I visited the regional health authority's wheelchair service on Tuesday. It lends powered chairs to adults who can stand for a moment but not walk far. It wants a folding power wheelchair that raises its seat and keeps the seat level on slopes by itself. Buying is by open tender for one model, 2,000 chairs a year, with ten years of spares.

**Rider.** Up to 115 kg. Riders push themselves up on the armrests, lean hard on the back, and sit on the seat's front edge before standing.

**Seat.** The top of the cushion must go down to 470 mm or lower for transfers and up to 650 mm or higher for counters, within 10 s. While riding, the seat stays level on slopes of 15 degrees, up or down.

**Driving.** 6 km/h, slopes of 15 degrees, kerbs of 50 mm, and 15 km on a charge. The brakes must hold on the steepest slope without power, and an attendant must be able to release them to push the chair.

**Room.** At most 650 mm wide and 1,200 mm long. It must turn round in a corridor of 1,900 mm.

**Transport.** The service's vans have a shelf with 750 mm of headroom, so the folded chair must be lower than that. It must also come apart by hand, without tools, into loads for two people. The whole chair should weigh no more than 50 kg. Users on upper floors take the battery indoors to charge it.

**Environment.** Rain, road splash and winter pavements; protection to IP54. The tender asks for proof to EN 12184.

**Price.** Bids above €4,500 will not be read. That leaves us about €2,300 to make one.

Processes and suppliers are open.

**Design reasoning**

**What the slope and the rider ask**

I expect the chair to miss its 50 kg, so I size it at 57 kg: 172 kg with the rider. On 15 degrees that pulls back with 172 × 9.81 × sin 15° = 437 N. On wheels of 130 mm radius this is 57 N m, or 28.4 N m each.

The rider weighs 1,130 N. He may sit over the middle of the seat, on its front edge, or put half his weight, 565 N, on one armrest. His back pushes with about 400 N.

**Turning without castors**

The two rear wheels drive, and steer by their difference in speed, so the front wheels must slide sideways. Castors are the usual answer. To climb a 50 mm kerb, a 150 mm wheel needs a push of 2.8 times its load, and a 250 mm wheel 1.3 times. But a 250 mm castor with 40 mm of trail sweeps a circle of 330 mm. Two of these take 660 mm, more than the whole width allowed.

So the front wheels are 250 mm and fixed in direction, each with twelve rollers round its rim. Each roller is natural rubber on a glass-filled nylon core, with two ball bearings on a forged steel spindle. Its small end nests in the cup of the next, which leaves only 7.5 mm of rim without tread. That makes 48,000 rollers a year, enough for forging dies and moulds. The half rims are one die casting, used four times a chair.

**Rear drives**

A direct hub motor would have to give 32.1 N m itself, for the slope and the drag. Scaled up from an 85 × 23 mm motor of 2.4 N m to the 160 mm that fits in the rim, it would be about 87 mm long, in a tyre 62 mm wide. I use the small motor, lengthened from 23 to 27 mm, with one gear stage, 10 to 120 teeth: 2.4 × 27 / 23 × 12 × 0.97 = 32.8 N m rated, 72 N m peak. At 23 mm it would give 28, less than the slope alone asks. Fewer turns in the winding keep its speed, but it then takes 25 A rated instead of 21. At 6 km/h the wheel turns at 122 rpm and the motor at 1,470.

The output shaft runs in a 6004 and a 6002 bearing. A spring-applied brake of 4 N m on the motor shaft holds 48 N m at the wheel. Its lever frees the wheel for pushing, and a switch on it cuts the drives.

Each die-cast housing reaches forward as a swing arm, with 5 degrees of travel, 15 mm at the wheel. This keeps the wheels on uneven pavement. Two small wheels behind are meant to stop the chair from tipping over backwards. They hang 57 mm above the floor with the chair empty. At full spring travel about 57 − 15 × 853 / 690 = 38 mm is left, so they may touch a 50 mm kerb.

**Lifting and levelling the seat**

A telescopic column would lift the seat, but a rider on the front edge loads it with 1,130 N × 0.413 m = 467 N m. Over 100 mm of overlap that is 4.7 kN on slides that must still run freely, and the tilt would need its own joint on top. I use one broad arm, 496 mm between pivots, with the seat pitching on its end. Both joints are 12 mm shafts in lined bushes. As the seat rises it also moves 220 mm forward, away from the rear axle over which the chair would tip uphill.

Two bought actuators with self-locking screws do the work:

- **Lift:** 3,500 N on a lever of at least 124 mm gives 434 N m. I estimate the need at 400 N m, still to be tested. The 115 mm stroke at 19 mm/s takes 6 s.
- **Pitch:** rider and seat, 1,240 N at 174 mm ahead of the pivot, ask 216 N m with the seat level. The actuator gives 4,500 N × 65 mm = 292 N m. With the rider on the front edge it must hold 1,130 × 413 / 65 = 7,200 N, and it holds 10 kN.

The pitch actuator stands on the base, so both must run together to keep the seat level. A sensor under the seat tells the controller how. The controller also bars the combinations at which the seat would meet the base.

**Steel below, aluminium above**

The base is S355 tube and plate; arm and seat are 6061-T6. Aluminium rails of the same section would save 2 × 701 mm × 224 mm² × 5.15 g/cm³ = 1.6 kg, but would need deeper sections for the same stiffness. The price decides for steel. Keels under the rails deepen them where the lift pushes.

The frames are mostly sawn tube and laser-cut plate, welded in jigs, then reamed and powder coated; bushes go in last. At 2,000 a year this needs no large tools. Die casting is kept for shapes that tube cannot give, such as footplate, rims, drive housings, side supports and armrest hubs. These have draft on their walls and stock where they are machined. Most covers are injection moulded, with 2.5 mm walls.

**Folding and coming apart**

Armrests and backrest share one hinge pin on each side. The backrest folds forward by 96 degrees onto the lowered seat, and an index plunger latches it upright. Hardened dowels form the stops, so the hinge pin is spared.

Two ball lock pins free the front section, and two more the seat, after one cable plug is undone. The battery has a plunger latch. It is lifted by 24 mm and drawn out rearward from under the folded seat.

The right armrest carries the joystick on a glass-filled nylon head. Its tongue lies 100 mm deep in the armrest beam, as a rider will push himself up on it too.

**Battery, controller and cables**

Forty-two cells give 25.55 V and 15.6 Ah, or 399 Wh. One controller hangs under the rails in a cast case that also sheds its heat. Every lead plugs in from outside, so a drive or an actuator can be changed without opening the case. One thin bus cable runs up the arm to the seat and on to the joystick. Cables have slack at each pivot, and the long ones are clamped between.

**Building and servicing it**

Drives, controller, front wheels and seat are built as units on the bench. The base takes the controller, then shock absorbers and drives, covers, arm and actuators, front section, seat and battery. Wheel caps snap off by hand to reach the wheel screws. Ten years of spares are not secured yet; the makers of motors, brakes and actuators must first commit to them.

**Check against the brief**

- **Rider, 115 kg:** actuators sized for it; armrests and backrest to be load tested. The welds of arm and seat, where 6061-T6 loses about half its strength, are still to be worked out for a rider on the front edge.
- **Seat height:** met, 426 to 731 mm with the seat level, where 470 and 650 are asked.
- **Lifting time:** 6 s at the rated force; to be tested, as the lift has only 8 % in hand.
- **Level on 15 degrees:** met on a steady slope with the cushion above about 540 mm. Lower down it is missed, as the seat cannot tip far enough forward for a climb. It is also missed for a moment on driving onto a ramp: at 15 mm/s on a lever of up to 109 mm the seat turns by about 8 degrees a second, and needs up to 2 s to follow. So the controller lets the chair ride only with the cushion above 540 mm. The sensor feels a ramp only once the front wheels are on it, so the rider must slow to 1 km/h before either end of it; the 0.69 m between the axles then take 2.5 s. Both limits stay open. To lift them, the lowered seat must be able to tip further forward, and the pitch actuator must be over four times as fast, as at 6 km/h the 0.69 m take only 0.41 s. Otherwise the service must agree to them.
- **6 km/h:** the gearing gives it at 1,470 rpm of the motor; to be tested on a low battery.
- **15 degree slopes:** not shown. The continuous rating has only 2 % in hand, and only if the drag is no more than the 57 N that the 15 km below allow. A wheel then needs (437 + 57) × 0.065 = 32.1 N m, and the motor of 27 mm gives 32.8. The drag is still to be measured; above 68 N the motors must be longer. Peak torque covers short ramps; long climbs to be tested for heat, in the motors and in the controller.
- **Kerbs of 50 mm:** to be tested, also for the small rear wheels, which may touch. With the springs out they clear 57 mm, so if they land on the kerb the springs still press the drive wheels down. How well they stop the chair from tipping on a climb is to be tested too.
- **15 km:** to be tested. At 60 % efficiency it allows an average pull of 57 N.
- **Brakes:** torque met, 48 N m against 28.4, with a release lever. Facing downhill with the seat raised, the rear tyres carry little weight, so their grip is to be tested. Whenever the chair moves, the controller holds the seat below an upper limit too, as a ramp leaves no time to lower it. Tests of grip and tipping have still to set that height; if the tyres slip even at 540 mm, the front wheels need brakes.
- **Width:** met, 585 mm over the front wheel caps, against 650.
- **Length:** met, 1,021 mm, and about 1,050 with the lowered seat tipped back, of the 1,200 allowed.
- **Turning:** met, 1,710 mm about the middle of the rear axle, in a corridor of 1,900.
- **Folded height:** met, about 650 mm, where the shelf has 750.
- **Coming apart:** four loads without tools. Whether two people can lift the heaviest, the drive unit, is to be tested.
- **Battery out for charging:** met: one latch frees it by hand, and it has its own charging socket.
- **50 kg:** missed, at an estimated 57 kg. The steel base, the geared drives and 24 rollers with steel spindles are the price of cost, torque and turning. Aluminium rails would save only 1.6 kg, so I ask the service: will it take 57 kg?
- **IP54 and EN 12184:** to be tested, above all stability downhill with the seat raised. Most screws and the roller carriers are only blackened, and need a coating that stands road salt.
- **€2,300:** not costed, which must be done before the bid. The steel base, welded tube, bought actuators and pieces shared between sides serve it.

**Not ready for slopes**

The upper limit for the seat on the move has no figure yet, and the drag is not measured. If the tests of grip call for front brakes, these must still be designed, as the model below has none. All this holds up the release, as do the two limits on level riding and the welds still to be worked out; the weight, the cost and the spares hold up only the bid.

design.py (build123d, millimetres) builds the pieces and their assembly, and ends with product, the parts list, where each made piece names the folder of its shop programs. Its other words: bodies: what moves as one, the first standing still; joins: how the copies of a body hold; joints: a tree, each at 0 in the pose drawn; stops: copies that meet at the end of a range; loops: pins that close a linkage; couples: gears, screws, belts and cables; followers: pushed along until they touch; rolls: how it runs on the floor; springs: their two ends; cables: drawn only; order: each copy with the way it comes from, and how far; show: about six seconds of the product at work; along: threaded on before the wire is fixed; bends: pressed aside as the other moves; seat: steadied by a rider; carries: the load of its use; yearly: how many are made in a year; spec: the ratings, loads, sizes and flows of such a product; drives: what moves each axis; tools: tool points with their payload. Part 1 of 5:

FILE: design.py
"""Self-levelling folding power wheelchair. x: the rider's left, y: rearward from the front axle, z: up."""

import functools
import math
from collections import defaultdict, namedtuple
from contextlib import contextmanager

from build123d import *


def polar(radius, angle, about=(0, 0)):
    return about[0] + radius * math.cos(math.radians(angle)), about[1] + radius * math.sin(math.radians(angle))


SIDES = {1: "left", -1: "right"}
WALL, DRAFT = 2.5, 1.5  # mouldings
CAST_WALL, CAST_DRAFT, STOCK = 3, 2, 0.5  # die castings, and their stock for machining
PLATE, THICK_PLATE = 8, 10  # the plates that carry pivots, and those that carry threads
BEARING_GRIP, DOWEL_GRIP, BEARING_FLOAT = 0.02, 0.03, 0.2  # how much their seats are under size; the end play of a shaft
FRAME_PLAY, SQUEEZED = 0.5, 0.7  # at each face between two welded and coated frames; the share of a foam gasket that is left
PITCH = {3: 0.5, 4: 0.7, 5: 0.8, 6: 1, 8: 1.25, 10: 1, 12: 1, 16: 1.5, 20: 1.5, 25: 1.5}
BEARINGS = {6201: (12, 32, 10, 18.4), 6901: (12, 24, 6, 15.8), 6002: (15, 32, 9, 20.4), 6004: (20, 42, 12, 27), 6202: (15, 35, 11, 21.4)}  # bore, outside, width, inner ring
CIRCLIPS = {10: (1, 9.6, 3.3), 12: (1, 11.5, 3.3), 15: (1, 14.3, 3.6), 20: (1.2, 19, 4), 25: (1.2, 23.9, 4.4)}  # DIN 471: thickness, groove, lug
BUSHES = {12: (14, 20), 15: (17, 23), 25: (28, 35)}  # flanged, PTFE-lined, ISO 3547: outside, flange

# Roller wheels
FRONT_R, FRONT_X, FRONT_AXLE = 125, 255, (0, 125)
ROLLERS, ROLLER_PHASE, ROLLER_AXIS = 12, 10, 93
ROLLER_LIP, ROLLER_END, ROLLER_GROOVES = 3.5, 59, (14, 26, 37, 48)  # along the roller, from the wheel's radius square to it
ROLLER_SEAT, ROLLER_BEARINGS, SPINDLE_D, SPINDLE_ROOT, CARRIER_COLLAR = 20.5, (6201, 6901), 12, 0.6, (17, 15.3)  # the collar's diameter, and where it begins
CORE_MOUTH, CORE_END, CORE_CUP, CORE_RIM, CORE_FLOOR, CORE_WALL, CORE_GRIP = 9, 58, (25.3, 23), (28.8, 26.8), 4, 2.8, 0.08  # the cup's radii, inside and outside, at mouth and floor
CARRIER_W, CARRIER_BOLT, CARRIER_DOWEL, DOWEL_PLAY = 12, (46, 98), (46, 5, 20), (0.05, 0.15)  # a dowel in each joint clocks two carriers and lines up both half rims; its play in the rims and in the carriers
CARRIER = [(4.3, 40.3, 2), (6.7, 59.1, 2), (1.3, 59.3, 3), (1.3, 65, 4), (9, 69.1, 8), (19.2, 71, 2), (19.2, 102, 2), (14.9, 102, 2), (14.9, 94.5, 3),
           (9, 86, 20), (2, 77.4, 20), (-7, 68, 20), (-16, 59.5, 10), (-22.3, 54.1, 2), (-15.3, 37.5, 2)]
FORGE_DRAFT, FORGE_STOCK = 5, 1
HALF_RIM_R, HALF_RIM_H, HALF_RIM_SEAT, HALF_RIM_PAD, HALF_RIM_BOSS, HALF_RIM_GROOVE = 57, 21, 4, 5, 14, (55.6, 15, 18)
FRONT_CAP_R, FRONT_CAP_EDGE, FRONT_CAP_CROWN, FRONT_CAP_TABS = 71, 32, 37.5, (6, 14, 1.6)
CAP_BARB = 0.8  # on the tabs of all wheel caps: its height, and the length of the ramp by which it lets go

# Front section
FRONT_TUBE, AXLE_BEAM_X, STAY_T = 25, 212, 4
TONGUE_END, MODULE_PIN_Y, LOCK_PIN = 265, 225, 8
FOOT_X, FOOT_FRONT, FOOT_REAR, FOOT_TOP = 210, -116, 150, 162
FOOT_BOTTOM = FRONT_AXLE[1] + FRONT_TUBE / 2
HANDLE_X, HANDLE_FRONT, HANDLE_SLOT, HANDLE_DROP = 98, -143, (76, -122, -88), 5
MAT_X, MAT_Y, MAT_T, STUD_PITCH = (5, 175), (-66, 138), 1.2, 10
FENDER_X, FENDER_CENTRE = 186, (16, 143)
ARCH = ((152, 222), (156, 286))  # radius and x at both edges of every fender's arch
FENDER_SCREWS = [(-42, 45), (42, 45), (0, 83)]
LENS, LENS_X, LENS_ANGLES, FILM_T = (62, 27), 256, (12, 6), 0.4

# Base frame
RAIL, RAIL_X, RAIL_Y, RAIL_Z, TUBE_WALL = 30, 85, (155, 856), 125, 2
RAIL_TOP, RAIL_BOTTOM = RAIL_Z + RAIL / 2, RAIL_Z - RAIL / 2
FOOT_SCREWS = [(x * s, y) for x, y in ((150, 0), (RAIL_X, 120)) for s in SIDES]
CROSS_Y, BRACKET_T, TOWER_X, CLIPS_Y = (255, 807), 5, 93, (310, 495)
KEEL_Y, KEEL_DEPTH, KEEL_T = (180, 240, 310, 500), 35, 4  # it deepens each rail where the lift's load comes in
SWING_PIVOT, SWING_BEAM_X, SWING_RANGE, SWING_D, SHOCK_TUBE = (520, RAIL_Z), 160, 5, 25, (28, 2.5)
SHOCK_TOP, SHOCK_FOOT, SHOCK_X, SHOCK_EYE = (612, 210), (655, 92), 159, 16
SHOCK_PIN, SHOCK_SCREWS = 10, (30, 40)  # the upper and the lower screw's shoulder lies in a bore, which takes the bending off its thread
SHOCK_LENGTH, SHOCK_STROKE = math.dist(SHOCK_TOP, SHOCK_FOOT), 10.2
SPRING_D, SPRING_WIRE, SPRING_COILS, SPRING_FREE, SPRING_FITTED, SPRING_SEAT = 30, 5.5, 7, 71, 66, 17
ANTI_TIP, ANTI_TIP_R = (853, 82), 25
HOOD_X, HOOD_Y, HOOD_TOP, HOOD_SCREWS_Y = 114, (640, 826), 212, (660, 812)
HOOD_STEP, BATTERY_LIFT = (786, 160), 24  # the hood is low behind the battery, which is lifted by so much and drawn out from under the folded seat
PAN_Y, PAN_BOTTOM, PAN_SCREWS_Y = (542, 826), 70, (725, 785)
BATTERY, BATTERY_Y, BATTERY_SEAM, BATTERY_TOP, TRAY_T, BATTERY_CORNER = (184, 102), 748, 215, 268, 3, 17
PACK, PACK_X, PACK_FLOOR = (144, 78, 104), -8, 14.5  # six nested rows of seven 18650 cells in holders, beside their protection board
PACK_BAND, PACK_PAD, BATTERY_LAP = (2, 20, 2.5), (30, 56, 5.5, 46), (1.25, 4)  # foam round both ends of the pack, and on it; the lid's lip in the tub
PLUG, PLUG_AT, SOCKET_EARS = (14, 48), (40, 16), 14.5  # off centre, so that a reversed battery stands on the socket's guide pins and meets no blade
BLADES, GUIDE_PINS, SOCKET_NOSE, COLLAR_T = (-11, 0, 11), (-19, 19), 4, 2  # the nose stands above water on the tray
TOE, LATCH_POST_Y, LATCH_POST_R = (22, 5, 7.2), 811.5, 9  # the battery's latch
CHARGE_X, CHARGE_Z, CHARGE_FLANGE, CHARGE_DEPTH = 55, 13, (24, 6), 7.5  # the charging socket faces rearward, over the low end of the hood
LID_DRAFT, LID_PANEL, BATTERY_GRIP, GRIP_LIP = 7, (148, 6, 42, 0.8), (56, 34, 18), (34, 27, 4)
BATTERY_LATCH_Z = RAIL_TOP + TRAY_T + TOE[2] + 2.8
CASE, CASE_Y, CASE_DEPTH, LID_H = (132, 188), 654, 26, 9.5
CASE_EARS = [(RAIL_X * s, y) for s in SIDES for y in (-70, 40)]
CASE_LUGS = [(40 * s, (CASE[1] / 2 + 5) * t) for s in SIDES for t in SIDES]
MAIN_BOARD, MAIN_BOARD_Z, BOARD_T = (120, 176), -17, 1.6
MAIN_BOARD_SCREWS = [(55 * s, y) for s in SIDES for y in (-83, 18, 83)]
CONNECTORS = {"Drive": (25, 20, 30), "Actuator": (20, 16, 24), "Control": (16, 12, 19)}  # the threads through the lid and of the plug, and the nut across flats
SOCKETS = {"left drive": ("Drive", (32, 26), 0), "right drive": ("Drive", (-32, 26), 180), "pitch": ("Actuator", (38, -77), 270), "lift": ("Actuator", (3, -77), 270),
           "bus": ("Control", (-36, -77), 270)}  # kind, place on the board, and the way its cable leaves
SOCKET_TOP, PLUG_AXIS, PLUG_REACH, DRIVE_LEADS = LID_H + 7, 40, 25, (-3.5, 5)
CASE_GASKET, GAP_PAD, GAP_PAD_AT = 2, (48, 14, 7), (32, -2)
SUPPLY, SUPPLY_AT, SUPPLY_PLUG_H = (28, 20), (40, 60), 17.5  # the socket for the battery's leads, whose plug lies under the tray
MOTOR_PINS = {"Drive": [(8 * k, -5, 3.6) for k in (-1, 0, 1)], "Actuator": [(3 * s, 2.5, 2.2) for s in (-1, 1)]}  # x, y and hole in the board, from a socket's middle
SUPPLY_PINS = [(-7, -2, 4.4), (7, -2, 4.4), (0, 6, 1.6)]  # plus, minus and inhibit

REAR_R, REAR_X, REAR_AXLE, TYRE_W, RIM_R, TREAD_BLOCKS = 130, 252, (690, 130), 62, 86, 56
RIM_Z, RIM_WEB, RIM_BORE, RIM_GROOVE = (-26, 30), (11, 16), 82, (21, 24)
REAR_CAP_TABS = (6, 7, 1.4)  # number, angle and thickness
RIM_KEYS, RIM_KEY, RIM_KEY_Z, TYRE_STRETCH = 18, (5, 3.3), (-22, 27), 0.965  # cross ribs that drive the tyre: number, width and height, ends; the tyre's bore is this share of the rim
FLANGE_PCD, FLANGE_SCREWS, FLANGE_PILOT = 37, 6, 22
MODULE, PINION_TEETH, GEAR_TEETH, SHIFT, BACKLASH = 1, 10, 120, 0.42, 0.08
CENTRES, MOTOR_ANGLE = MODULE * (PINION_TEETH + GEAR_TEETH) / 2, 50
GEAR_W, GEAR_Z, GEAR_BORE, GEAR_KEY, GEAR_WINDOWS = 12, 2, 17, 5, (6, 35, 30)
PINION_W, PINION_PILOT, PINION_SHANK = 14.5, (8, 15), (7, 28)  # diameter and depth: it slides in under the bearing, and is pressed in behind it
HOUSING_X, HOUSING_PLATE, HOUSING_R, CUP_R, CUP_H, BOSS_H = 216, 5, 79, 46.2, 58, 49
SWING_DEPTH, SWING_RIB, SWING_BOSS, SHOCK_BOSS = 39, 3.3, 42, 23  # the arm is a truss, as its diagonals carry the twist between tyre and shock absorber
MOTOR_AT = polar(CENTRES, MOTOR_ANGLE)
MOTOR_CABLE, BRAKE_CABLE, LEAD_HOLE = 9.5, 4.5, 12
STATOR, STATOR_Z, MAGNET_BORE = (85, 63, 27), 15, 51
MOTOR_LUGS, CAP_LUGS = ([polar(49.5, a) for a in angles] for angles in ((0, 120, 240), (90, 270)))
COVER_SCREWS, COVER_DOWELS, COVER_PCR = (55, 105, 155, -155, -105, -55), (80, -80), 73
COVER_H, COVER_NOSE, OUTPUT_BEARING_Z, SEAL_Z = 20.5, 38, 17, 31
END_PLATE_T, BRAKE, BRAKE_SCREWS, LEVER_Z, LEVER_R, LEVER_RANGE = 6, (76, 32), [polar(33, a) for a in (60, 180, 300)], 14, 88, 25
REAR_FENDER_X, REAR_FENDER_SCREWS = 196, [polar(90, a) for a in (112, 136, 160)]

# Lift arm and actuators
LIFT_PIVOT, ARM_LENGTH, ARM_ANGLE, LIFT_RANGE, PITCH_RANGE = (195, 190), 496, 32.7, (-19, 25.5), (-24, 37)
ARM_X, ARM_COVER_W, ARM_SLOT, PIVOT_D = 82, 23, (502, 10, 18, 7), 12
ARM = [(-46, 34, 10), (130, 47, 900), (522, 27, 22), (522, -22, 22), (190, -50, 700), (-18, -24, 20), (-46, 2, 12)]
PIVOT_SLEEVE, ARM_BAR_AT = (32, 3), (-33, 16)
ARM_TUBE, ARM_TUBE_AT = (60, 40, 3), (346, -9.3, 4)  # two closed boxes take the arm's twist: section, and place and tilt between the actuators
ARM_BRACE, ARM_BRACE_AT = (80, 25, 2), (222, -21, 10)
ARM_SCREWS, ARM_TUBE_CLIP = [(85, 22), (235, 5), (396, -10)], (14, -48)
TAB_REACH, ACTUATOR_PIN, PIN_BUSH, TAB_NOSE = 36, 10, 12, 14
Actuator = namedtuple("Actuator", "closed stroke rod width depth low high offset gland")  # between the eyes; the box over motor and worm gear
Rating = namedtuple("Rating", "force peak speed levers")  # N at 12 A, and N for some seconds; mm/s at that force; the shortest and the longest lever
ACTUATORS = {"lift": Actuator(238, 115, 182, 98, 52, 24, 141, 23, (46, 149)), "pitch": Actuator(362, 130, 230, 90, 44, 28, 300, 0, (30, 20))}
RATINGS = {"lift": Rating(3500, 6000, 19, (124, 148)), "pitch": Rating(4500, 7500, 15, (65, 109))}
ACTUATOR_EYE, ACTUATOR_FORK, FORK_DEPTH, ACTUATOR_CABLE = 26, THICK_PLATE + 0.6, 22, 7
LIFT_X, LIFT_FOOT, LIFT_TAB = -20, (300, 85), (-49.5, -17.6)  # the tab's eye from the arm tube's middle
PITCH_TAB_ANGLE, CARRIER_TUBE, CARRIER_TUBE_D, CARRIER_WALL = 10, (-69, 30), 40, 5
BUS_SOCKET, BUS_OUTLET, CHEEK_CLIP = (-30, 40), (7.5, 18), (-40.5, -3)  # the socket's lead leaves so far from the cheek and from its axis

# Seat, measured from its pivot
SEAT_TILT = 3.5
SEAT_TUBE, SEAT_X, SEAT_Z, SEAT_Y, SEAT_CROSS_Y = (25, 30), 201, 49, (-460, 62), (-385, -160, 48)
SEAT_BOTTOM, SEAT_TOP, SEAT_SIDE = SEAT_Z - SEAT_TUBE[1] / 2, SEAT_Z + SEAT_TUBE[1] / 2, SEAT_X + SEAT_TUBE[0]
FRONT_RAIL_D, FRONT_RAIL_Y, GRIP_NOTCH, GRIP_CORNER = 28, -443, (64, 2), 10
SEAT_PAN_Y, SEAT_PAN_T, REAR_PANEL_T, SEAT_PIN = (-414, -18), 3, 2, (-160, 21)
SEAT_PIN_GRIP, GRIP_OVER, LUG_PLAY = 20, 0.4, 1  # the pins lock wherever the seat lies between the cheeks; how much a lock pin is sold longer than its grip
SIDE_WALL, MIDDLE_WALL = 3, 4  # of the tubes that carry a rider on the front edge
CHEEK_X = ARM_X - 1 - FRAME_PLAY - PLATE
CUSHION, CUSHION_Y, CUSHION_H, BOLSTER_X = (430, 398), -214, (52, 70), 140
CLOTH = 1  # the covers are bonded to their foam; the hems under it are not drawn
TRIM = [(-36, 29, 18), (-36, 69, 18), (-420, 69, 18), (-456, 38, 6), (-456, 29, 3)]
REAR_PANEL_TOP, REAR_PANEL_SCREW_X, REAR_REFLECTORS = 126, 150, (165, 100)  # these stand upright, and face the traffic behind
SLEEVE, HOLLOW_DOWEL = (18, 4.5, 29), (12, 5, 9)  # takes the squeeze of a bolt through a tube; the dowel round that bolt, and its depth in support and sleeve
TRIM_W, TRIM_SCREWS, SCOOP_DEPTH = 20, (-120, -340), 4
TRIM_SCOOP = [(-96, 10, 8), (-96, 60, 14), (-400, 60, 14), (-446, 10, 8)]
BACK_HINGE, SUPPORT_W, SUPPORT_BOLTS, BARREL_R, BARREL_W = (41, 245), 24, (-23, 19), 30, 21
COVER_T = 1  # of the covers on the inner faces of side supports and armrest hubs
SUPPORT = [(-35, 26, 8), (24, 23, 10), (38, 90, 200), (64, 198, 8), (-15, 183, 8)]
SUPPORT_NECK = [(-1, 170, 2), (54, 172, 6), (80, 212, 10), (62, 255, 6), (17, 245, 6), (19.5, 194, 18), (-1, 184, 2)]
HINGE_D, STOP_D, STOP_R, LATCH_R, LATCH_TRAVEL = 15, 10, 20, 48, 5
LATCH_EAR, LATCH_RAMP = 9, (7, 24)  # on the left support: the ear's thickness, and the degrees from the latch's hole between which a ramp pushes the pin back
STOP_ANGLES, STOP_LENGTH, PLUNGER_THREAD = (270, 90), 45, 17  # two dowels share each stop, so that the hinge pin is spared
SENSOR_BOX, SENSOR_X, SENSOR_EARS, SENSOR_BOARD, SENSOR_SCREWS, SENSOR_PLUGS = (76, 29, 18), -140, 44, (66, 21), 29, 9

# Backrest and armrests, measured from their common hinge
RECLINE, BACK_RANGE, BACK_BEAM, BACK_X, BACK_PLATE_T = 10, 96, 30, 210, 2
SECTOR_T, SECTOR_SLOT = 12, (STOP_D + 0.8, 6.5)  # the stop slots are blind, so that the beam is welded all round
LATCH_ANGLE = STOP_ANGLES[0] + 90 - BACK_RANGE / 2  # midway between the slots, so that one sector serves both sides
BACK_POST_X, BACK_POST_TOP = 120, 200
BACK_CUSHION = [(-206, -84, 62), (206, -84, 62), (200, 256, 66), (0, 269, 1500), (-200, 256, 66)]
BACK_CUSHION_T, BACK_SHELL_DEPTH, BACK_HUMP = 54, 34, 112
BACK_SHELL = [(-204, -112, 22), (204, -112, 22), (197, 248, 64), (-197, 248, 64)]
BACK_PLATE = [(-203, -72, 55), (203, -72, 55), *BACK_SHELL[2:]]
BACK_SCREWS = [(x * s, z) for x, z in ((120, -40), (140, 222)) for s in SIDES]
REST_DROOP, REST_RANGE, HUB_X, HUB_W = 1.7, 110, 248, 36
HUB = [(-48, 55, 5), (-2, 55, 14), (37, 4, 22), (16, -40, 22), (-22, -40, 20), (-48, -4, 8)]
REST_BEAM, REST_BEAM_Z, REST_START, REST_END = (36, 50), 22, -48, {1: -348, -1: -308}
REFLECTOR, REFLECTOR_AT = (40, 22, 3), 29  # behind each hub
REST_X, REST_SCREWS, TIP_LENGTH, PAD_T = HUB_X + REST_BEAM[0] / 2, (-68, -117), 28, 8
HEAD = [(-285, -308, 4), (-270, -442, 7), (-195, -442, 7), (-199, -374, 20), (-247, -308, 4)]
HEAD_TOP, HEAD_BOARD_Z = 42, 20
HEAD_TONGUE_END, HEAD_TONGUE_SCREWS, HEAD_CLIP_Y, BUS_CABLE = -208, (-290, -230), -262, 5
HEAD_GASKET = 1
HEAD_RIM = HEAD_TOP - SQUEEZED * HEAD_GASKET
HEAD_SCREWS = [(-267, -332), (-259, -430), (-210, -390)]
JOYSTICK, JOYSTICK_RANGE, KNOB, KNOB_Z = (-240, -368), 15, (44, 20), 61
DISPLAY, DISPLAY_SIZE, BUTTON = (-223, -424), (30, 24), (-254, -406)
KEYPAD, KEYPAD_AT, KEYS = (44, 20, 0.8), (-225, -400), [(-16, -4), (-8, 4), (0, -4), (8, 4), (16, -4)]  # seat up and down, faster and slower, horn
DISPLAY_PINS, HAND_PLUG, KEYPAD_TAIL = 8, (-253, -333), (-219, -403)
SOUNDER, HORN, HORN_PLUG = (24, 9.5), (-240, -385), (-266, -360)  # it lies face down on a grille in the head's floor

# Leg pad
LEG_HINGE, LEG_ANGLE, LEG_LENGTH, HANGER, HANGER_X, LEG_STOP, LEG_STOP_D = (-420, 16), 15.6, 193, 20, 146, 34, 10
LEG_BRACKET = [(-434, SEAT_BOTTOM, 1), (-436, -14, 14), (-412, -48, 7), (-362, SEAT_BOTTOM, 1)]
LEG_STRIP, LEG_PAD, LEG_PAD_TOP, LEG_PLATE_T, LEG_RANGE = 24, (302, 120, 31), 65, 2, 92.9
SKID, SKID_X, SKID_SCREWS = (10, 10, -190, -45), 88, (-168, -95)  # width, height and ends: on two of them the pad rides up the lift arm

SEAT_PIVOT = polar(ARM_LENGTH, ARM_ANGLE, LIFT_PIVOT)
ARM_AT = Pos(0, *LIFT_PIVOT) * Rot(ARM_ANGLE, 0, 0)
SEAT_AT = Pos(0, *SEAT_PIVOT) * Rot(-SEAT_TILT, 0, 0)
BACK_AT = SEAT_AT * Pos(0, *BACK_HINGE) * Rot(SEAT_TILT - RECLINE, 0, 0)
REST_AT = SEAT_AT * Pos(0, *BACK_HINGE) * Rot(SEAT_TILT + REST_DROOP, 0, 0)
LEG_AT = SEAT_AT * Pos(0, *LEG_HINGE) * Rot(-LEG_ANGLE, 0, 0)
LIFT_EYE = (ARM_AT * Pos(LIFT_X, *ARM_TUBE_AT[:2]) * Rot(ARM_TUBE_AT[2], 0, 0) * Pos(0, *LIFT_TAB)).position
PITCH_FOOT = Vector(0, *polar(TAB_REACH, PITCH_TAB_ANGLE, LIFT_PIVOT))
PITCH_EYE = (SEAT_AT * Pos(0, *polar(TAB_REACH, 180, CARRIER_TUBE))).position


# ---------------------------------------------------------------- sketches and features

Drilling = namedtuple("Drilling", "kind d at along depth sunk", defaults=[0])  # kind: drill, ream or tap; depth: of the full diameter or of the thread; sunk: the chamfer at its mouth
Seat = namedtuple("Seat", "d mouth floor at", defaults=[(0, 0)])  # a bored seat along z
UP, DOWN, LEAD_IN = (0, 0, 1), (0, 0, -1), 0.5


def outline(corners, inset=0.0):
    """A face through corners (x, y, radius), set in all round by inset."""
    corners = [(*c, 0)[:3] for c in corners]
    if sum(a[0] * b[1] - b[0] * a[1] for a, b in zip(corners, corners[1:] + corners[:1])) < 0:
        corners = corners[::-1]
    points, arcs = [Vector(c[0], c[1]) for c in corners], []
    for k, p in enumerate(points):
        u, v = (p - points[k - 1]).normalized(), (points[(k + 1) % len(points)] - p).normalized()
        turn = math.atan2(u.cross(v).Z, u.dot(v))
        tip = p + Vector(-u.Y - v.Y, u.X + v.X) * (inset / (1 + u.dot(v)))
        r = corners[k][2] and max(corners[k][2] - inset * math.copysign(1, turn), min(corners[k][2], 2))
        leg = r * math.tan(abs(turn) / 2)
        arcs.append((tip - u * leg, tip + (v - u).normalized() * (r / math.cos(turn / 2) - r), tip + v * leg))
    edges = []
    for (a, b, c), following in zip(arcs, arcs[1:] + arcs[:1]):
        if (a - c).length > 1e-6:
            edges.append(Edge.make_three_point_arc(a, b, c))
        if (following[0] - c).length > 1e-6:
            edges.append(Edge.make_line(c, following[0]))
    return Face(Wire(edges))


def oblong(x0, x1, y0, y1, r=0):
    return [(x0, y0, r), (x1, y0, r), (x1, y1, r), (x0, y1, r)]


def centred(w, h, r=0, at=(0, 0)):
    return oblong(at[0] - w / 2, at[0] + w / 2, at[1] - h / 2, at[1] + h / 2, r)


def belt(circles):
    """The face that a belt round circles (x, y, radius), listed anticlockwise, encloses."""
    runs, edges = [], []
    for a, b in zip(circles, circles[1:] + circles[:1]):
        angle = math.degrees(math.atan2(b[1] - a[1], b[0] - a[0]) - math.acos((a[2] - b[2]) / math.dist(a[:2], b[:2])))
        runs.append((angle, polar(a[2], angle, a), polar(b[2], angle, b)))
    for k, (angle, start, end) in enumerate(runs):
        before, c = runs[k - 1], circles[k]
        if c[2]:
            edges.append(Edge.make_three_point_arc(before[2], polar(c[2], before[0] + (angle - before[0]) % 360 / 2, c), start))
        edges.append(Edge.make_line(start, end))
    return Face(Wire(edges))


def drafted(corners, z0, z1, inset=0.0, draft=DRAFT, edge=0.0):
    """An outline drawn from z0 to z1, narrowing by the draft, its far edge rounded."""
    face = outline(corners, inset).moved(Pos(0, 0, z0))
    face = face if face.normal_at().Z * (z1 - z0) > 0 else -face
    solid = Solid.extrude_taper(face, (0, 0, z1 - z0), draft) if draft else Solid.extrude(face, (0, 0, z1 - z0))
    return solid.fillet(edge, solid.faces().sort_by(Axis.Z)[-1 if z1 > z0 else 0].edges()) if edge else solid


def boss(d, z0, z1, at=(0, 0), draft=0.0):
    """A round of diameter d at z0, narrowing by the draft toward z1."""
    plane, h = Plane((*at, z0), x_dir=(1, 0, 0), z_dir=(0, 0, z1 - z0)), abs(z1 - z0)
    return Solid.make_cone(d / 2, d / 2 - h * math.tan(math.radians(draft)), h, plane) if draft else Solid.make_cylinder(d / 2, h, plane)


def rib(a, b, root, z0, z1, draft=1.5):
    angle = math.degrees(math.atan2(b[1] - a[1], b[0] - a[0]))
    return drafted([polar(root / 2, angle + turn, end) for end, turn in ((a, -90), (b, -90), (b, 90), (a, 90))], z0, z1, draft=draft)


def turned(profile, inset=0.0):
    """A profile (radius, z, corner radius) revolved about Z; what lies past the axis is left off."""
    face = outline(profile, inset)
    if min(c[0] for c in profile) < 0:
        face = (face & outline(oblong(0, 1000, -1000, 1000))).faces()[0]
    return Solid.revolve(Plane.XZ * face, 360, Axis.Z)


def stepped(steps, start, lead=0.4):
    """The profile of a shaft from z = start, both ends chamfered. A step is a diameter, the z where it ends and, if it has a lead-in, that cone's first diameter and length."""
    points, z = [], start
    for d, end, *cone in steps:
        points += [(cone[0] / 2, z), (d / 2, z + cone[1]), (d / 2, end)] if cone else [(d / 2, z), (d / 2, end)]
        z = end
    (r0, z0), (r1, z1) = points[0], points[-1]
    return [(0, z0), (r0 - lead, z0), (r0, z0 + lead), *points[1:-1], (r1, z1 - lead), (r1 - lead, z1), (0, z1)]


def grooved(d, journal, z):
    """The steps of a journal up to the far side of a DIN 471 groove that begins at z."""
    t, floor, _ = CIRCLIPS[d]
    return [(journal, z), (floor, z + t + 0.1)]


def drilled(holes):
    """What drills, reamers and taps take away."""
    cuts = []
    for h in holes:
        core, full = {"tap": (h.d - PITCH.get(h.d, 0), h.depth + 2 * PITCH.get(h.d, 0)), "ream": (h.d - 0.2, h.depth + 0.8), "drill": (h.d, h.depth)}[h.kind]
        end = h.depth + 0.5 * (h.kind == "ream")
        step = [(h.d / 2, end), (core / 2, end)] if core != h.d else []
        mouth = [(h.d / 2 + h.sunk + 1, -1), (h.d / 2, h.sunk)] if h.sunk else [(h.d / 2, -1)]
        cuts.append(Plane(h.at, z_dir=h.along) * turned([(0, -1), *mouth, *step, (core / 2, full), (0, full + 0.3 * core)]))
    return cuts


def bored(seats):
    """What boring takes away, with the lead-in at each mouth."""
    cuts = []
    for d, mouth, floor, at in seats:
        way, r = math.copysign(1, floor - mouth), d / 2
        cuts.append(Pos(*at) * turned([(0, mouth - way), (r + LEAD_IN + 1, mouth - way), (r, mouth + way * LEAD_IN), (r, floor), (0, floor)]))
    return cuts


def screw_way(d, head, at):
    """A screw's hole in one wall of a tube, and one for its head in the wall across from it."""
    inward = -Vector(at[0], at[1]).normalized()
    return [Drilling("drill", d, at, tuple(inward), 4), Drilling("drill", head, (-at[0], -at[1], at[2]), tuple(-inward), 4)]


def tube(w, h, length, holes=(), wall=TUBE_WALL):
    with BuildPart() as part:
        with BuildSketch():
            RectangleRounded(w, h, wall)
            Rectangle(w - 2 * wall, h - 2 * wall, mode=Mode.SUBTRACT)
        extrude(amount=length)
        if holes:
            add(drilled(holes), mode=Mode.SUBTRACT)
    return part.part


def ring(outside, bore, z0, z1):
    with BuildPart() as part:
        with BuildSketch(Plane.XY.offset(z0)):
            Circle(outside / 2)
            Circle(bore / 2, mode=Mode.SUBTRACT)
        extrude(amount=z1 - z0)
    return part.part


def plate(face, t, holes=(), windows=()):
    """A flat piece with round holes (x, y, diameter) and other windows."""
    with BuildPart() as part:
        with BuildSketch():
            add(face)
            for x, y, d in holes:
                with Locations((x, y)):
                    Circle(d / 2, mode=Mode.SUBTRACT)
            for window in windows:
                add(window, mode=Mode.SUBTRACT)
        extrude(amount=t)
    return part.part


def machined(blank, cuts):
    with BuildPart() as part:
        add(blank)
        add(cuts, mode=Mode.SUBTRACT)
    return part.part


def other_hand(shape):
    with BuildPart() as part:
        add(shape.mirror(Plane.YZ))
    return part.part


def involute_wheel(teeth, shift, backlash):
    """The outline of a 20 degree spur gear, with a tooth on +x."""
    pitch, alpha = MODULE * teeth / 2, math.radians(20)
    base, tip, root = pitch * math.cos(alpha), pitch + MODULE * (1 + shift), pitch - MODULE * (1.25 - shift)
    half = (MODULE * (math.pi / 2 + 2 * shift * math.tan(alpha)) - backlash) / (2 * pitch) + math.tan(alpha) - alpha
    flank = lambda r: math.degrees(half - math.tan(a := math.acos(min(base / r, 1))) + a)
    low, edges = max(base, root), []
    radii = (low, (low + tip) / 2, tip)
    for k in range(teeth):
        at = 360 * k / teeth
        for way in (-1, 1):
            edges.append(Edge.make_three_point_arc(*(polar(r, at + way * flank(r)) for r in radii)))
            if low > root:
                edges.append(Edge.make_line(polar(root, at + way * flank(low)), polar(low, at + way * flank(low))))
        edges.append(Edge.make_three_point_arc(*(polar(tip, at + way * flank(tip)) for way in (-1, 0, 1))))
        edges.append(Edge.make_line(polar(root, at + flank(low)), polar(root, at + 360 / teeth - flank(low))))
    face = Face(Wire(edges))
    return face if face.normal_at().Z > 0 else -face


# ---------------------------------------------------------------- roller wheels


def tread_radius(t):
    """A roller's radius: its outline lies on the wheel's circle."""
    return math.sqrt(FRONT_R**2 - t**2) - ROLLER_AXIS


(BIG_R, BIG_W), (SMALL_R, SMALL_W) = (((BEARINGS[n][1] - CORE_GRIP) / 2, BEARINGS[n][2]) for n in ROLLER_BEARINGS)  # the seats of the bearings
ROLLER_SPACER = CORE_END - SMALL_W - BIG_W - ROLLER_SEAT
CORE_OUTSIDE = [(CORE_RIM[0], CORE_MOUTH), (CORE_RIM[1], ROLLER_SEAT + CORE_FLOOR, 1), (BIG_R + CORE_WALL + 0.4, ROLLER_SEAT + CORE_FLOOR, 2.5), (BIG_R + CORE_WALL, ROLLER_SEAT + BIG_W),
                (SMALL_R + CORE_WALL + 0.2, CORE_END - SMALL_W), (SMALL_R + CORE_WALL, CORE_END)]
CORE_NOSE = [(SMALL_R + 0.3, CORE_END), (SMALL_R, CORE_END - 0.5), (SMALL_R, CORE_END - SMALL_W), (SMALL_R - 1.2, CORE_END - SMALL_W), (SMALL_R - 1.2, CORE_END - SMALL_W - 1)]
CORE_INSIDE = [(BIG_R - 1.2, ROLLER_SEAT + BIG_W), (BIG_R, ROLLER_SEAT + BIG_W), (BIG_R, ROLLER_SEAT + 2), (BIG_R + 0.3, ROLLER_SEAT), (CORE_CUP[1], ROLLER_SEAT, 2.5)]
TREAD_HOLLOW = [(29.2, ROLLER_LIP), *CORE_OUTSIDE, (SMALL_R + 0.6, CORE_END), (SMALL_R + 1, ROLLER_END)]


def make_roller_core():
    with BuildPart() as core:
        add(turned([(CORE_CUP[0], CORE_MOUTH), *CORE_OUTSIDE, *CORE_NOSE, *CORE_INSIDE]))
    return core.part


def make_roller_tread():
    with BuildPart() as tread:
        with BuildSketch(Plane.XZ):
            with BuildLine():
                bands = zip((ROLLER_LIP, *(g + 0.7 for g in ROLLER_GROOVES)), (*(g - 0.7 for g in ROLLER_GROOVES), ROLLER_END))
                for a, b in bands:
                    ThreePointArc(*((tread_radius(t), t) for t in (a, (a + b) / 2, b)))
                for g in ROLLER_GROOVES:
                    Polyline((tread_radius(g - 0.7), g - 0.7), (tread_radius(g) - 0.8, g), (tread_radius(g + 0.7), g + 0.7))
                Polyline((tread_radius(ROLLER_LIP), ROLLER_LIP), (0, ROLLER_LIP), (0, ROLLER_END), (tread_radius(ROLLER_END), ROLLER_END))
            make_face()
            add(outline([(0, ROLLER_LIP), *TREAD_HOLLOW, (0, ROLLER_END)]), mode=Mode.SUBTRACT)
        revolve(axis=Axis.Z)
    return tread.part


SPINDLE_AT, SPINDLE_CLIP = Location(Plane((0, ROLLER_AXIS, 0), x_dir=(0, 1, 0), z_dir=(1, 0, 0))), CORE_END + BEARING_FLOAT
SPINDLE = stepped([(CARRIER_COLLAR[0] + 2, ROLLER_SEAT), *grooved(SPINDLE_D, SPINDLE_D, SPINDLE_CLIP), (SPINDLE_D, SPINDLE_CLIP + 3.2)], CARRIER_COLLAR[1])
CARRIER_ROOT = HALF_RIM_R + 1  # so far out both faces are milled
CARRIER_HOLES = [Drilling("drill", 5.4, (*polar(*CARRIER_BOLT), CARRIER_W / 2), DOWN, CARRIER_W + 1)]
CARRIER_NOTCHES = [polar(CARRIER_DOWEL[0], CARRIER_BOLT[1] + s * 180 / ROLLERS) for s in SIDES]


def carrier_forging():
    """Root, hook and the roller's spindle in one."""
    collar, blank, seat, tip = CARRIER_COLLAR[0] / 2, SPINDLE_D / 2 + FORGE_STOCK, ROLLER_SEAT + FORGE_STOCK, SPINDLE[-1][1] + FORGE_STOCK
    with BuildPart() as forging:
        add([drafted(CARRIER, 0, s * (CARRIER_W / 2 + FORGE_STOCK), draft=FORGE_DRAFT, edge=1.2) for s in SIDES])
        add(SPINDLE_AT * turned([(0, CARRIER_COLLAR[1]), (collar, CARRIER_COLLAR[1] + 0.8, 1.5), (collar, seat - 0.6, 1), (blank, seat + 1, 2), (blank, tip, 1.5), (0, tip + 0.6)]))
    return forging.part


def make_roller_carrier():
    half, waste = CARRIER_W / 2, [(15, ROLLER_SEAT), (SPINDLE_D / 2, ROLLER_SEAT, SPINDLE_ROOT), *SPINDLE[5:], (0, ROLLER_END + 9), (15, ROLLER_END + 9)]
    with BuildPart() as carrier:
        add(carrier_forging())
        add([Rot(0, 0, CARRIER_BOLT[1]) * drafted(oblong(30, CARRIER_ROOT, -30, 30), s * half, s * CARRIER_W, draft=0) for s in SIDES], mode=Mode.SUBTRACT)
        add([*drilled(CARRIER_HOLES), *(boss(CARRIER_DOWEL[1] + DOWEL_PLAY[1], -CARRIER_W, CARRIER_W, p) for p in CARRIER_NOTCHES)], mode=Mode.SUBTRACT)
        add(SPINDLE_AT * turned(waste), mode=Mode.SUBTRACT)
    return carrier.part


HALF_RIM_BOLTS = [polar(CARRIER_BOLT[0], 360 * (k + 0.5) / ROLLERS) for k in range(ROLLERS)]
HALF_RIM_DOWELS = [polar(CARRIER_DOWEL[0], 360 * k / ROLLERS) for k in range(ROLLERS)]
HALF_RIM_HOLES = [Drilling("tap", 5, (*p, HALF_RIM_BOSS), DOWN, HALF_RIM_BOSS + 2) for p in HALF_RIM_BOLTS[::2]] + [Drilling("drill", 5.3, (*p, HALF_RIM_PAD), DOWN, HALF_RIM_PAD + 1) for p in HALF_RIM_BOLTS[1::2]]
DOWEL_HOLES = [Drilling("ream", CARRIER_DOWEL[1] + DOWEL_PLAY[0], (*p, 0), UP, (CARRIER_DOWEL[2] - CARRIER_W) / 2, LEAD_IN) for p in HALF_RIM_DOWELS]  # blind: the dowels slide in, and are shut in
HALF_RIM_BORE = Seat(BEARINGS[6202][1] - BEARING_GRIP, HALF_RIM_SEAT + BEARINGS[6202][2], HALF_RIM_SEAT)


def half_rim_casting():
    seat, top = BEARINGS[6202][1] / 2 - STOCK, HALF_RIM_BORE.mouth
    with BuildPart() as casting:
        add(turned([(14.5, 0), (HALF_RIM_R, 0, 2), (HALF_RIM_R + 0.7, HALF_RIM_H), (HALF_RIM_R - 2.3, HALF_RIM_H), (HALF_RIM_R - 3, HALF_RIM_PAD, 1), (40.5, HALF_RIM_PAD, 1), (39, CAST_WALL, 1),
                    (22.5, CAST_WALL, 1), (22, top), (seat, top), (seat - 0.4, HALF_RIM_SEAT + STOCK), (14.8, HALF_RIM_SEAT + STOCK)]))
        add([boss(10.5, 1, HALF_RIM_BOSS, p, CAST_DRAFT) for p in HALF_RIM_BOLTS[::2]] + [boss(9, 1, HALF_RIM_PAD + 3, p, 5) for p in HALF_RIM_DOWELS])
        add([rib(polar(21, 60 * k + 15), polar(HALF_RIM_R - 1.5, 60 * k + 15), 3.2, 1, 12, CAST_DRAFT) for k in range(ROLLERS // 2)])
        add([boss(3.8, HALF_RIM_BOSS, 5, p, CAST_DRAFT) for p in HALF_RIM_BOLTS[::2]], mode=Mode.SUBTRACT)
    return casting.part


def make_half_rim():
    r, low, high = HALF_RIM_GROOVE
    return machined(half_rim_casting(), [boss(2 * r, low, high), *bored([HALF_RIM_BORE]), *drilled(HALF_RIM_HOLES + DOWEL_HOLES)])


def domed_cap(radius, edge, crown, land, skirt=None, fall=0.0):
    """A shallow dome with a flat middle and a land under its edge, which falls by so much toward the skirt that hangs from its inside."""
    rise, flat = crown - edge - WALL, 6
    height = lambda r: edge + rise * (1 - (r / radius) ** 2)
    with BuildPart() as cap:
        with BuildSketch(Plane.XZ):
            with BuildLine():
                ThreePointArc(*((r, height(r) + WALL) for r in (flat, radius / 2, radius - 1)))
                Polyline((radius - 1, height(radius - 1) + WALL), (radius, edge + 1.2), (radius, edge), (radius - land, edge - fall))
                ThreePointArc((radius - land, edge - fall), (radius / 2, height(radius / 2)), (flat, height(flat)))
                Polyline((flat, height(flat)), (0, height(flat)), (0, height(flat) + WALL), (flat, height(flat) + WALL))
            make_face()
            if skirt:
                add(outline(skirt))
        revolve(axis=Axis.Z)
    return cap.part


def cap_tabs(r, edge, barb, count, angle, t):
    """The barbs have a ramp at both ends, so that a cap is pushed on and pulled off by hand."""
    crest, tip = barb - CAP_BARB, barb - 3.5
    tab = [(r, edge + 1), (r - t - 0.2, edge + 1), (r - t, tip), (r - 0.4, tip), (r + CAP_BARB, crest - 0.4), (r + CAP_BARB, crest), (r, barb)]
    return [Rot(0, 0, 360 * k / count - angle / 2) * Solid.revolve(Plane.XZ * outline(tab), angle, Axis.Z) for k in range(count)]


TAB_R, TAB_BARB = HALF_RIM_R - 2.55, CARRIER_W / 2 + HALF_RIM_GROOVE[2] + 0.05  # the outside of the front cap's tabs, and the top of their barbs


def make_front_cap():
    """Its collar stands on the bearing's boss, and its tabs snap into the half rim's groove."""
    foot, top = CARRIER_W / 2 + HALF_RIM_BORE.mouth + 0.1, FRONT_CAP_EDGE + 3.5
    with BuildPart() as cap:
        add(domed_cap(FRONT_CAP_R, FRONT_CAP_EDGE, FRONT_CAP_CROWN, FRONT_CAP_R - TAB_R, [(19.2, top), (21, top), (20.75, foot), (19.45, foot)], 0.6))
        add(cap_tabs(TAB_R, FRONT_CAP_EDGE, TAB_BARB, *FRONT_CAP_TABS))
    return cap.part


# ---------------------------------------------------------------- front section

AXLE_BEAM_HOLES = [h for x, y in FOOT_SCREWS[:2] for h in screw_way(6.6, 11.5, (0, FRONT_TUBE / 2, AXLE_BEAM_X + x))]
TONGUE_HOLES = [*screw_way(6.6, 11.5, (0, FRONT_TUBE / 2, FOOT_SCREWS[2][1] - FRONT_TUBE / 2)),
                Drilling("drill", LOCK_PIN + 2 * FRAME_PLAY, (FRONT_TUBE / 2, 0, MODULE_PIN_Y - FRONT_TUBE / 2), (-1, 0, 0), FRONT_TUBE + 1)]


def make_axle_beam():
    return tube(FRONT_TUBE, FRONT_TUBE, 2 * AXLE_BEAM_X, AXLE_BEAM_HOLES)


def make_tongue():
    return tube(FRONT_TUBE, FRONT_TUBE, TONGUE_END - FRONT_TUBE / 2, TONGUE_HOLES)


def make_fender_stay():
    screws = [(x + FENDER_CENTRE[0], y + FENDER_CENTRE[1] - FRONT_AXLE[1]) for x, y in FENDER_SCREWS]
    face = belt([(0, 0, 21), (*screws[1], 9), (*screws[2], 9), (*screws[0], 9)])
    return plate(face, STAY_T, [(0, 0, 16.2), *((*p, 4.8) for p in screws)], [outline([(7, 24, 6), (47, 63, 6), (16, 90, 6), (-15, 63, 6)])])


WHEEL_HALF = CARRIER_W / 2 + HALF_RIM_SEAT + BEARINGS[6202][2]  # from a wheel's middle to a bearing's outer face
STUB_X, STUB_CLIP = AXLE_BEAM_X + STAY_T, FRONT_X + WHEEL_HALF + 0.3
FRONT_STUB = stepped([(16, 0), (20, FRONT_X - WHEEL_HALF - STUB_X), *grooved(15, 15, STUB_CLIP - STUB_X), (15, STUB_CLIP - STUB_X + 3.5)], -10)


def make_front_stub():
    with BuildPart() as stub:
        add(turned(FRONT_STUB))
    return stub.part


FOOTPLATE = [(-FOOT_X, FOOT_REAR, 10), (-FOOT_X, FOOT_FRONT, 10), (-HANDLE_X - 8, FOOT_FRONT, 8), (-HANDLE_X, HANDLE_FRONT, 10),
             (HANDLE_X, HANDLE_FRONT, 10), (HANDLE_X + 8, FOOT_FRONT, 8), (FOOT_X, FOOT_FRONT, 10), (FOOT_X, FOOT_REAR, 10)]
FOOT_H = FOOT_TOP - FOOT_BOTTOM
FOOTPLATE_HOLES = [Drilling("tap", 6, (*p, 0), UP, 16) for p in FOOT_SCREWS]


def footplate_body(wall=0.0):
    x, y0, y1 = HANDLE_SLOT
    with BuildPart() as body:
        add(drafted(FOOTPLATE, 0, FOOT_H - wall, wall, CAST_DRAFT, 1 if wall else 3))
        add(drafted(oblong(-HANDLE_X - 10, HANDLE_X + 10, HANDLE_FRONT - 30, MAT_Y[0] - 6, 12), FOOT_H - wall, FOOT_H - HANDLE_DROP - wall, -0.35 * wall, 55), mode=Mode.SUBTRACT)  # the ramp down to the handle
        add(drafted(oblong(-x, x, y0, y1, 6), FOOT_H, 0, -wall, CAST_DRAFT), mode=Mode.SUBTRACT)
    return body.part


def footplate_casting():
    inner, back = FOOT_X - 2, FOOT_REAR - 2
    with BuildPart() as casting:
        add(footplate_body())
        add(footplate_body(CAST_WALL), mode=Mode.SUBTRACT)
        add([rib((-inner, y), (inner, y), 3.4, FOOT_H - 1, 0 if y == 0 else 6) for y in (-55, 0, 60, 120)])
        add([rib((x, FOOT_FRONT + 2), (x, back), 3.4, FOOT_H - 1, 0 if abs(x) == RAIL_X else 6) for x in (-150, -RAIL_X, RAIL_X, 150)])
        add(rib((0, HANDLE_SLOT[2] + 1), (0, back), 3.4, FOOT_H - 1, 6))
        add(footplate_body(), mode=Mode.INTERSECT)
        add([boss(13, FOOT_H - 1, 0, p, CAST_DRAFT) for p in FOOT_SCREWS])
        add([boss(4.8, 0, 17, p, CAST_DRAFT) for p in FOOT_SCREWS], mode=Mode.SUBTRACT)
    return casting.part


def make_footplate():
    return machined(footplate_casting(), drilled(FOOTPLATE_HOLES))


def make_mat():
    w, h = MAT_X[1] - MAT_X[0], MAT_Y[1] - MAT_Y[0]
    columns, rows = int(w / STUD_PITCH) - 1, int(h / STUD_PITCH)
    with BuildPart() as mat:
        add(drafted(centred(w, h, 8), 0, MAT_T, draft=0))
        stud = drafted([polar(4, a) for a in range(0, 360, 90)], MAT_T - 0.2, MAT_T + 1, draft=35)
        add([Pos((i - (columns - 1) / 2 + (j % 2 - 0.5) / 2) * STUD_PITCH, (j - (rows - 1) / 2) * STUD_PITCH) * stud for i in range(columns) for j in range(rows)])
    return mat.part


def fender_body(steps, x, wall=0.0):
    """The whole round of which a fender is a sector: steps (radius, z, corner) lead from its inner wall at x to the arch."""
    (r0, x0), (r1, x1) = ARCH
    far = (r1 + (r1 - r0) / 4, x1 - x + (x1 - x0) / 4)
    return turned([(-20, 0), *steps, (r0, x0 - x, 7), far, (-20, far[1])], wall)


def sector(front, rear):
    """What is kept of a fender: the rims (height, z, corner) before and behind its middle."""
    halves = [Solid.extrude(Plane.YZ * outline([*rim, (200, rim[-1][1]), (200, rim[0][1])]), (way * 200, 0, 0)) for way, rim in ((-1, front), (1, rear))]
    return halves[0].fuse(halves[1])


FRONT_FENDER_STEPS = [(116, 0, 5), (117, 14, 1), (126, 16, 3.5), (128, 26, 1)]
FRONT_FENDER_W = ARCH[1][1] - FENDER_X


@functools.cache
def make_front_fender_left():
    foot, edge, stay = FOOT_TOP - FENDER_CENTRE[1], FOOT_X - FENDER_X, AXLE_BEAM_X - FENDER_X
    with BuildPart() as fender:
        add(fender_body(FRONT_FENDER_STEPS, FENDER_X))
        add(fender_body(FRONT_FENDER_STEPS, FENDER_X, WALL), mode=Mode.SUBTRACT)
        add(sector([(foot, -1), (foot + 0.5, edge), (83, edge + 0.5, 12), (89, FRONT_FENDER_W, 10)], [(foot, -1), (foot + 0.5, edge), (31, edge + 0.5, 5), (36, FRONT_FENDER_W, 10)]), mode=Mode.INTERSECT)
        add([boss(8.4, 1, stay, p, 1) for p in FENDER_SCREWS])
        add([boss(3.4, stay, WALL, p, 0.5) for p in FENDER_SCREWS], mode=Mode.SUBTRACT)
    return fender.part


def make_front_fender_right():
    return other_hand(make_front_fender_left())


CROWN_R = ARCH[0][0] + (ARCH[1][0] - ARCH[0][0]) * (LENS_X - ARCH[0][1]) / (ARCH[1][1] - ARCH[0][1])

def arch_body(grow=0.0):
    """A fender's arch, grown by so much, as a lens sees it: z up from the crown, y outward."""
    slope = (ARCH[1][0] - ARCH[0][0]) / (ARCH[1][1] - ARCH[0][1])
    return Solid.make_cone(CROWN_R + grow - 80 * slope, CROWN_R + grow + 80 * slope, 160, Plane((0, -80, -CROWN_R), x_dir=(0, 0, -1), z_dir=(0, 1, 0)))


def make_lens_bezel():
    with BuildPart() as bezel:
        add(drafted(centred(LENS[0] + 44, LENS[1] + 34, 26), -14, 5, draft=32))
        add(drafted(centred(LENS[0] + 33, 2 * LENS[0]), -14, 5), mode=Mode.INTERSECT)
        add(drafted(centred(*LENS, 7), 6, -15, -0.7), mode=Mode.SUBTRACT)
        add(arch_body(3.5), mode=Mode.INTERSECT)
        add(arch_body(), mode=Mode.SUBTRACT)
    return bezel.part


def make_lens():
    with BuildPart() as lens:
        add(drafted(centred(*LENS, 7), -8, 6))
        add(arch_body(4), mode=Mode.INTERSECT)
        add(arch_body(FILM_T), mode=Mode.SUBTRACT)
    return lens.part


def make_reflective_film():
    """Bought; it makes a reflector of the lens over it."""
    with BuildPart() as film:
        add(drafted(centred(*LENS, 7), -8, 6, 0.5, 0))
        add(arch_body(FILM_T), mode=Mode.INTERSECT)
        add(arch_body(), mode=Mode.SUBTRACT)
    return film.part


# ---------------------------------------------------------------- base frame, covers, battery, controller

RAIL_HOLES = [Drilling("drill", LOCK_PIN + 0.1, (RAIL / 2, 0, MODULE_PIN_Y - RAIL_Y[0]), (-1, 0, 0), RAIL + 1),
              *(Drilling("drill", 3.4, (0, RAIL / 2, y - RAIL_Y[0]), (0, -1, 0), 4) for y in (*CLIPS_Y, *HOOD_SCREWS_Y)),
              *(Drilling("drill", 3.4, (0, -RAIL / 2, y - RAIL_Y[0]), (0, 1, 0), 4) for y in (*PAN_SCREWS_Y, *(CASE_Y + y for x, y in CASE_EARS[:2])))]


def make_rail():
    return tube(RAIL, RAIL, RAIL_Y[1] - RAIL_Y[0], RAIL_HOLES)


def make_keel():
    """x runs rearward, y up to the rail."""
    start, deep_from, deep_to, end = KEEL_Y
    return plate(outline([(start, 0), (start, -KEEL_T), (deep_from, -KEEL_DEPTH, 60), (deep_to, -KEEL_DEPTH, 200), (end, -KEEL_T), (end, 0)]), KEEL_T)


def make_cross_member():
    return tube(RAIL, RAIL, 2 * RAIL_X - RAIL)


def make_swing_beam():
    """It stands out from a rail, in line with the middle cross member."""
    return tube(RAIL, RAIL, SWING_BEAM_X - RAIL_X - RAIL / 2)


SWING_FLANGE, SWING_ROOT = 1.6, 1.5  # the room for a bush's flange and the O-ring round it; the radius at the root of the journal
SWING_RING, SWING_WASHER = (BUSHES[SWING_D][1], 2), (42, 1)  # the O-ring's bore and cord; the thrust washer's diameter and thickness
SWING_COLLAR = HOUSING_X - BOSS_H - SWING_FLANGE - SWING_BEAM_X
SWING_CLIP = HOUSING_X + SWING_FLANGE + SWING_WASHER[1] - SWING_BEAM_X
SWING_STUB = stepped([(RAIL - 2 * TUBE_WALL - FRAME_PLAY, 0), (40, SWING_COLLAR), *grooved(SWING_D, SWING_D - 0.04, SWING_CLIP), (SWING_D - 0.04, SWING_CLIP + 3.5)], -12)


def make_swing_stub():
    with BuildPart() as stub:
        add(turned(SWING_STUB))
        fillet(stub.edges().filter_by_position(Axis.Z, SWING_COLLAR, SWING_COLLAR).filter_by(GeomType.CIRCLE).sort_by(SortBy.RADIUS)[0], SWING_ROOT)
    return stub.part


def make_lift_lug():
    foot = RAIL_TOP - LIFT_PIVOT[1]
    return plate(belt([(0, 0, 17), (3, foot + 1, 1), (54, foot + 1, 1)]), PLATE, [(0, 0, PIVOT_D + 2)])


def make_pivot_sleeve():
    return ring(PIVOT_SLEEVE[0], PIVOT_SLEEVE[0] - 2 * PIVOT_SLEEVE[1], 0, 2 * CHEEK_X)


def make_pivot_tab():
    return tab(PIVOT_SLEEVE[0])


def make_actuator_lug():
    """It is welded under and before the front cross member."""
    y, z = CROSS_Y[0] - RAIL / 2 - LIFT_FOOT[0], RAIL_BOTTOM - LIFT_FOOT[1]
    corners = [(13, -13, 12), (13, 13, 12), (-12, 13, 6), (y + RAIL - 2, z), (y, z), (y, z + RAIL - 3), (y - 10, z + RAIL - 3, 4), (y - 10, z - 14, 10), (-20, -13, 20)]
    return plate(outline(corners), THICK_PLATE, [(0, 0, PIN_BUSH)])


def make_shock_tower():
    foot = RAIL_TOP - SHOCK_TOP[1]
    return plate(belt([(0, 0, SHOCK_TUBE[0] / 2 + 7.5), (-34, foot + 1, 1), (22, foot + 1, 1)]), BRACKET_T, [(0, 0, SHOCK_TUBE[0] + 0.3)])


PLUG_NOSE, PLUG_SPIGOT = (20, 8), (SHOCK_TUBE[0] - 2 * SHOCK_TUBE[1] - 0.3, 22)  # of the shock bar's end plugs: diameter and length
SHOCK_BAR_X = SHOCK_X - SHOCK_EYE / 2 - PLUG_NOSE[1]
BAR_PLUG = stepped([(PLUG_SPIGOT[0], 0), (25, 2.5), PLUG_NOSE], -PLUG_SPIGOT[1])
BAR_PLUG_SEAT = Seat(SHOCK_PIN + 0.02, PLUG_NOSE[1], PLUG_NOSE[1] + SHOCK_EYE - SHOCK_SCREWS[0])
BAR_PLUG_THREAD = [Drilling("tap", 8, (0, 0, BAR_PLUG_SEAT.floor), DOWN, PLUG_SPIGOT[1] + BAR_PLUG_SEAT.floor + 3)]


def make_shock_bar():
    return ring(SHOCK_TUBE[0], SHOCK_TUBE[0] - 2 * SHOCK_TUBE[1], -SHOCK_BAR_X, SHOCK_BAR_X)


def make_bar_plug():
    return machined(turned(BAR_PLUG), bored([BAR_PLUG_SEAT]) + drilled(BAR_PLUG_THREAD))


def make_anti_tip_bracket():
    y, z = HOOD_Y[1] + 4 - ANTI_TIP[0], RAIL_Z - ANTI_TIP[1]
    return plate(belt([(0, 0, 11), (-3, z + 7, 3), (y + 3, z + 7, 3), (y + 3, z - 14, 3)]), THICK_PLATE, [(0, 0, 6)])


def make_battery_tray():
    x, y = PLUG_AT
    windows = [outline(centred(*PLUG, 1, PLUG_AT), -0.2), outline(oblong(-66, 6, -34, 34, 8))]
    return plate(outline(centred(2 * RAIL_X + 16, BATTERY[1] - 3, 5)), TRAY_T, [(x + s * SOCKET_EARS, y, 3) for s in SIDES], windows)


def make_latch_post():
    foot = RAIL_TOP - BATTERY_LATCH_Z
    return plate(belt([(0, 0, LATCH_POST_R), (1 - LATCH_POST_R, foot + 1, 1), (LATCH_POST_R - 1, foot + 1, 1)]), THICK_PLATE, [(0, 0, 10)])


def well(at, z0, z1, wall=0.0):
    """A screw's well from the outside at z0 down to its floor on the frame at z1: the bore, or with wall the cup round it."""
    way = math.copysign(1, z1 - z0)
    return boss(13.5 + 2 * wall, z0 + way * bool(wall), z1 - way * (WALL - wall), at, 1)


HOOD = oblong(-HOOD_X, HOOD_X, *HOOD_Y, 16)
HOOD_WELLS = [((RAIL_X * s, y), top) for s in SIDES for y, top in zip(HOOD_SCREWS_Y, (HOOD_TOP, HOOD_STEP[1]))]
HOOD_RIM, HOOD_NOTCH = RAIL_BOTTOM + 0.5, (667, 693, 158)


def hood_body(wall=0.0):
    y, z = HOOD_STEP
    step = outline([(y - 14, z + 70), (y, z, 5), (y + 100, z), (y + 100, z + 70)], -wall)
    with BuildPart() as body:
        add(drafted(HOOD, HOOD_RIM, HOOD_TOP - wall, wall, edge=7 - wall))
        extrude(Plane.YZ * step, amount=2 * HOOD_X, both=True, mode=Mode.SUBTRACT)
        add([well(p, top, RAIL_TOP, wall) for p, top in HOOD_WELLS], mode=Mode.SUBTRACT)
    return body.part


def notch(plane, u0, u1, z0, z1, reach):
    """A notch in a moulding's walls, open at z0, with drafted flanks; it runs reach both ways from the plane."""
    lean = abs(z1 - z0) * 0.06
    face = plane.offset(-reach) * outline([(u0, z0), (u1, z0), (u1 - lean, z1, 2), (u0 + lean, z1, 2)])
    return Solid.extrude(face, plane.z_dir * 2 * reach)


def make_hood():
    with BuildPart() as hood:
        add(hood_body())
        add(hood_body(WALL), mode=Mode.SUBTRACT)
        add([boss(4.8, RAIL_TOP - 1, RAIL_TOP + WALL + 1, p) for p, _ in HOOD_WELLS], mode=Mode.SUBTRACT)
        add(drafted(centred(*BATTERY, BATTERY_CORNER, (0, BATTERY_Y)), HOOD_STEP[1] - 4, HOOD_TOP + 1, -1.8, 1), mode=Mode.SUBTRACT)
        add(drafted(centred(TOE[0] + 6, 60, 0, (0, LATCH_POST_Y)), RAIL_TOP, HOOD_STEP[1] + 10), mode=Mode.SUBTRACT)  # for the latch
        add(notch(Plane.XZ, -RAIL_X - 17.5, RAIL_X + 17.5, HOOD_RIM - 1, RAIL_TOP + 1, 900) - drafted(HOOD, 0, HOOD_TOP, 6, 0), mode=Mode.SUBTRACT)
        add(notch(Plane.YZ, *HOOD_NOTCH[:2], HOOD_RIM - 1, HOOD_NOTCH[2], 200) - drafted(oblong(-100, 100, *HOOD_Y), 0, HOOD_TOP, draft=0), mode=Mode.SUBTRACT)  # for the drives' cables
    return hood.part


PAN = oblong(-HOOD_X, HOOD_X, *PAN_Y, 16)
PAN_WELLS = [(RAIL_X * s, y) for s in SIDES for y in PAN_SCREWS_Y]


def belly_pan_body():
    with BuildPart() as body:
        add(drafted(PAN, RAIL_BOTTOM, PAN_BOTTOM, draft=3, edge=10))
        add([well(p, PAN_BOTTOM, RAIL_BOTTOM) for p in PAN_WELLS], mode=Mode.SUBTRACT)
    return body.part
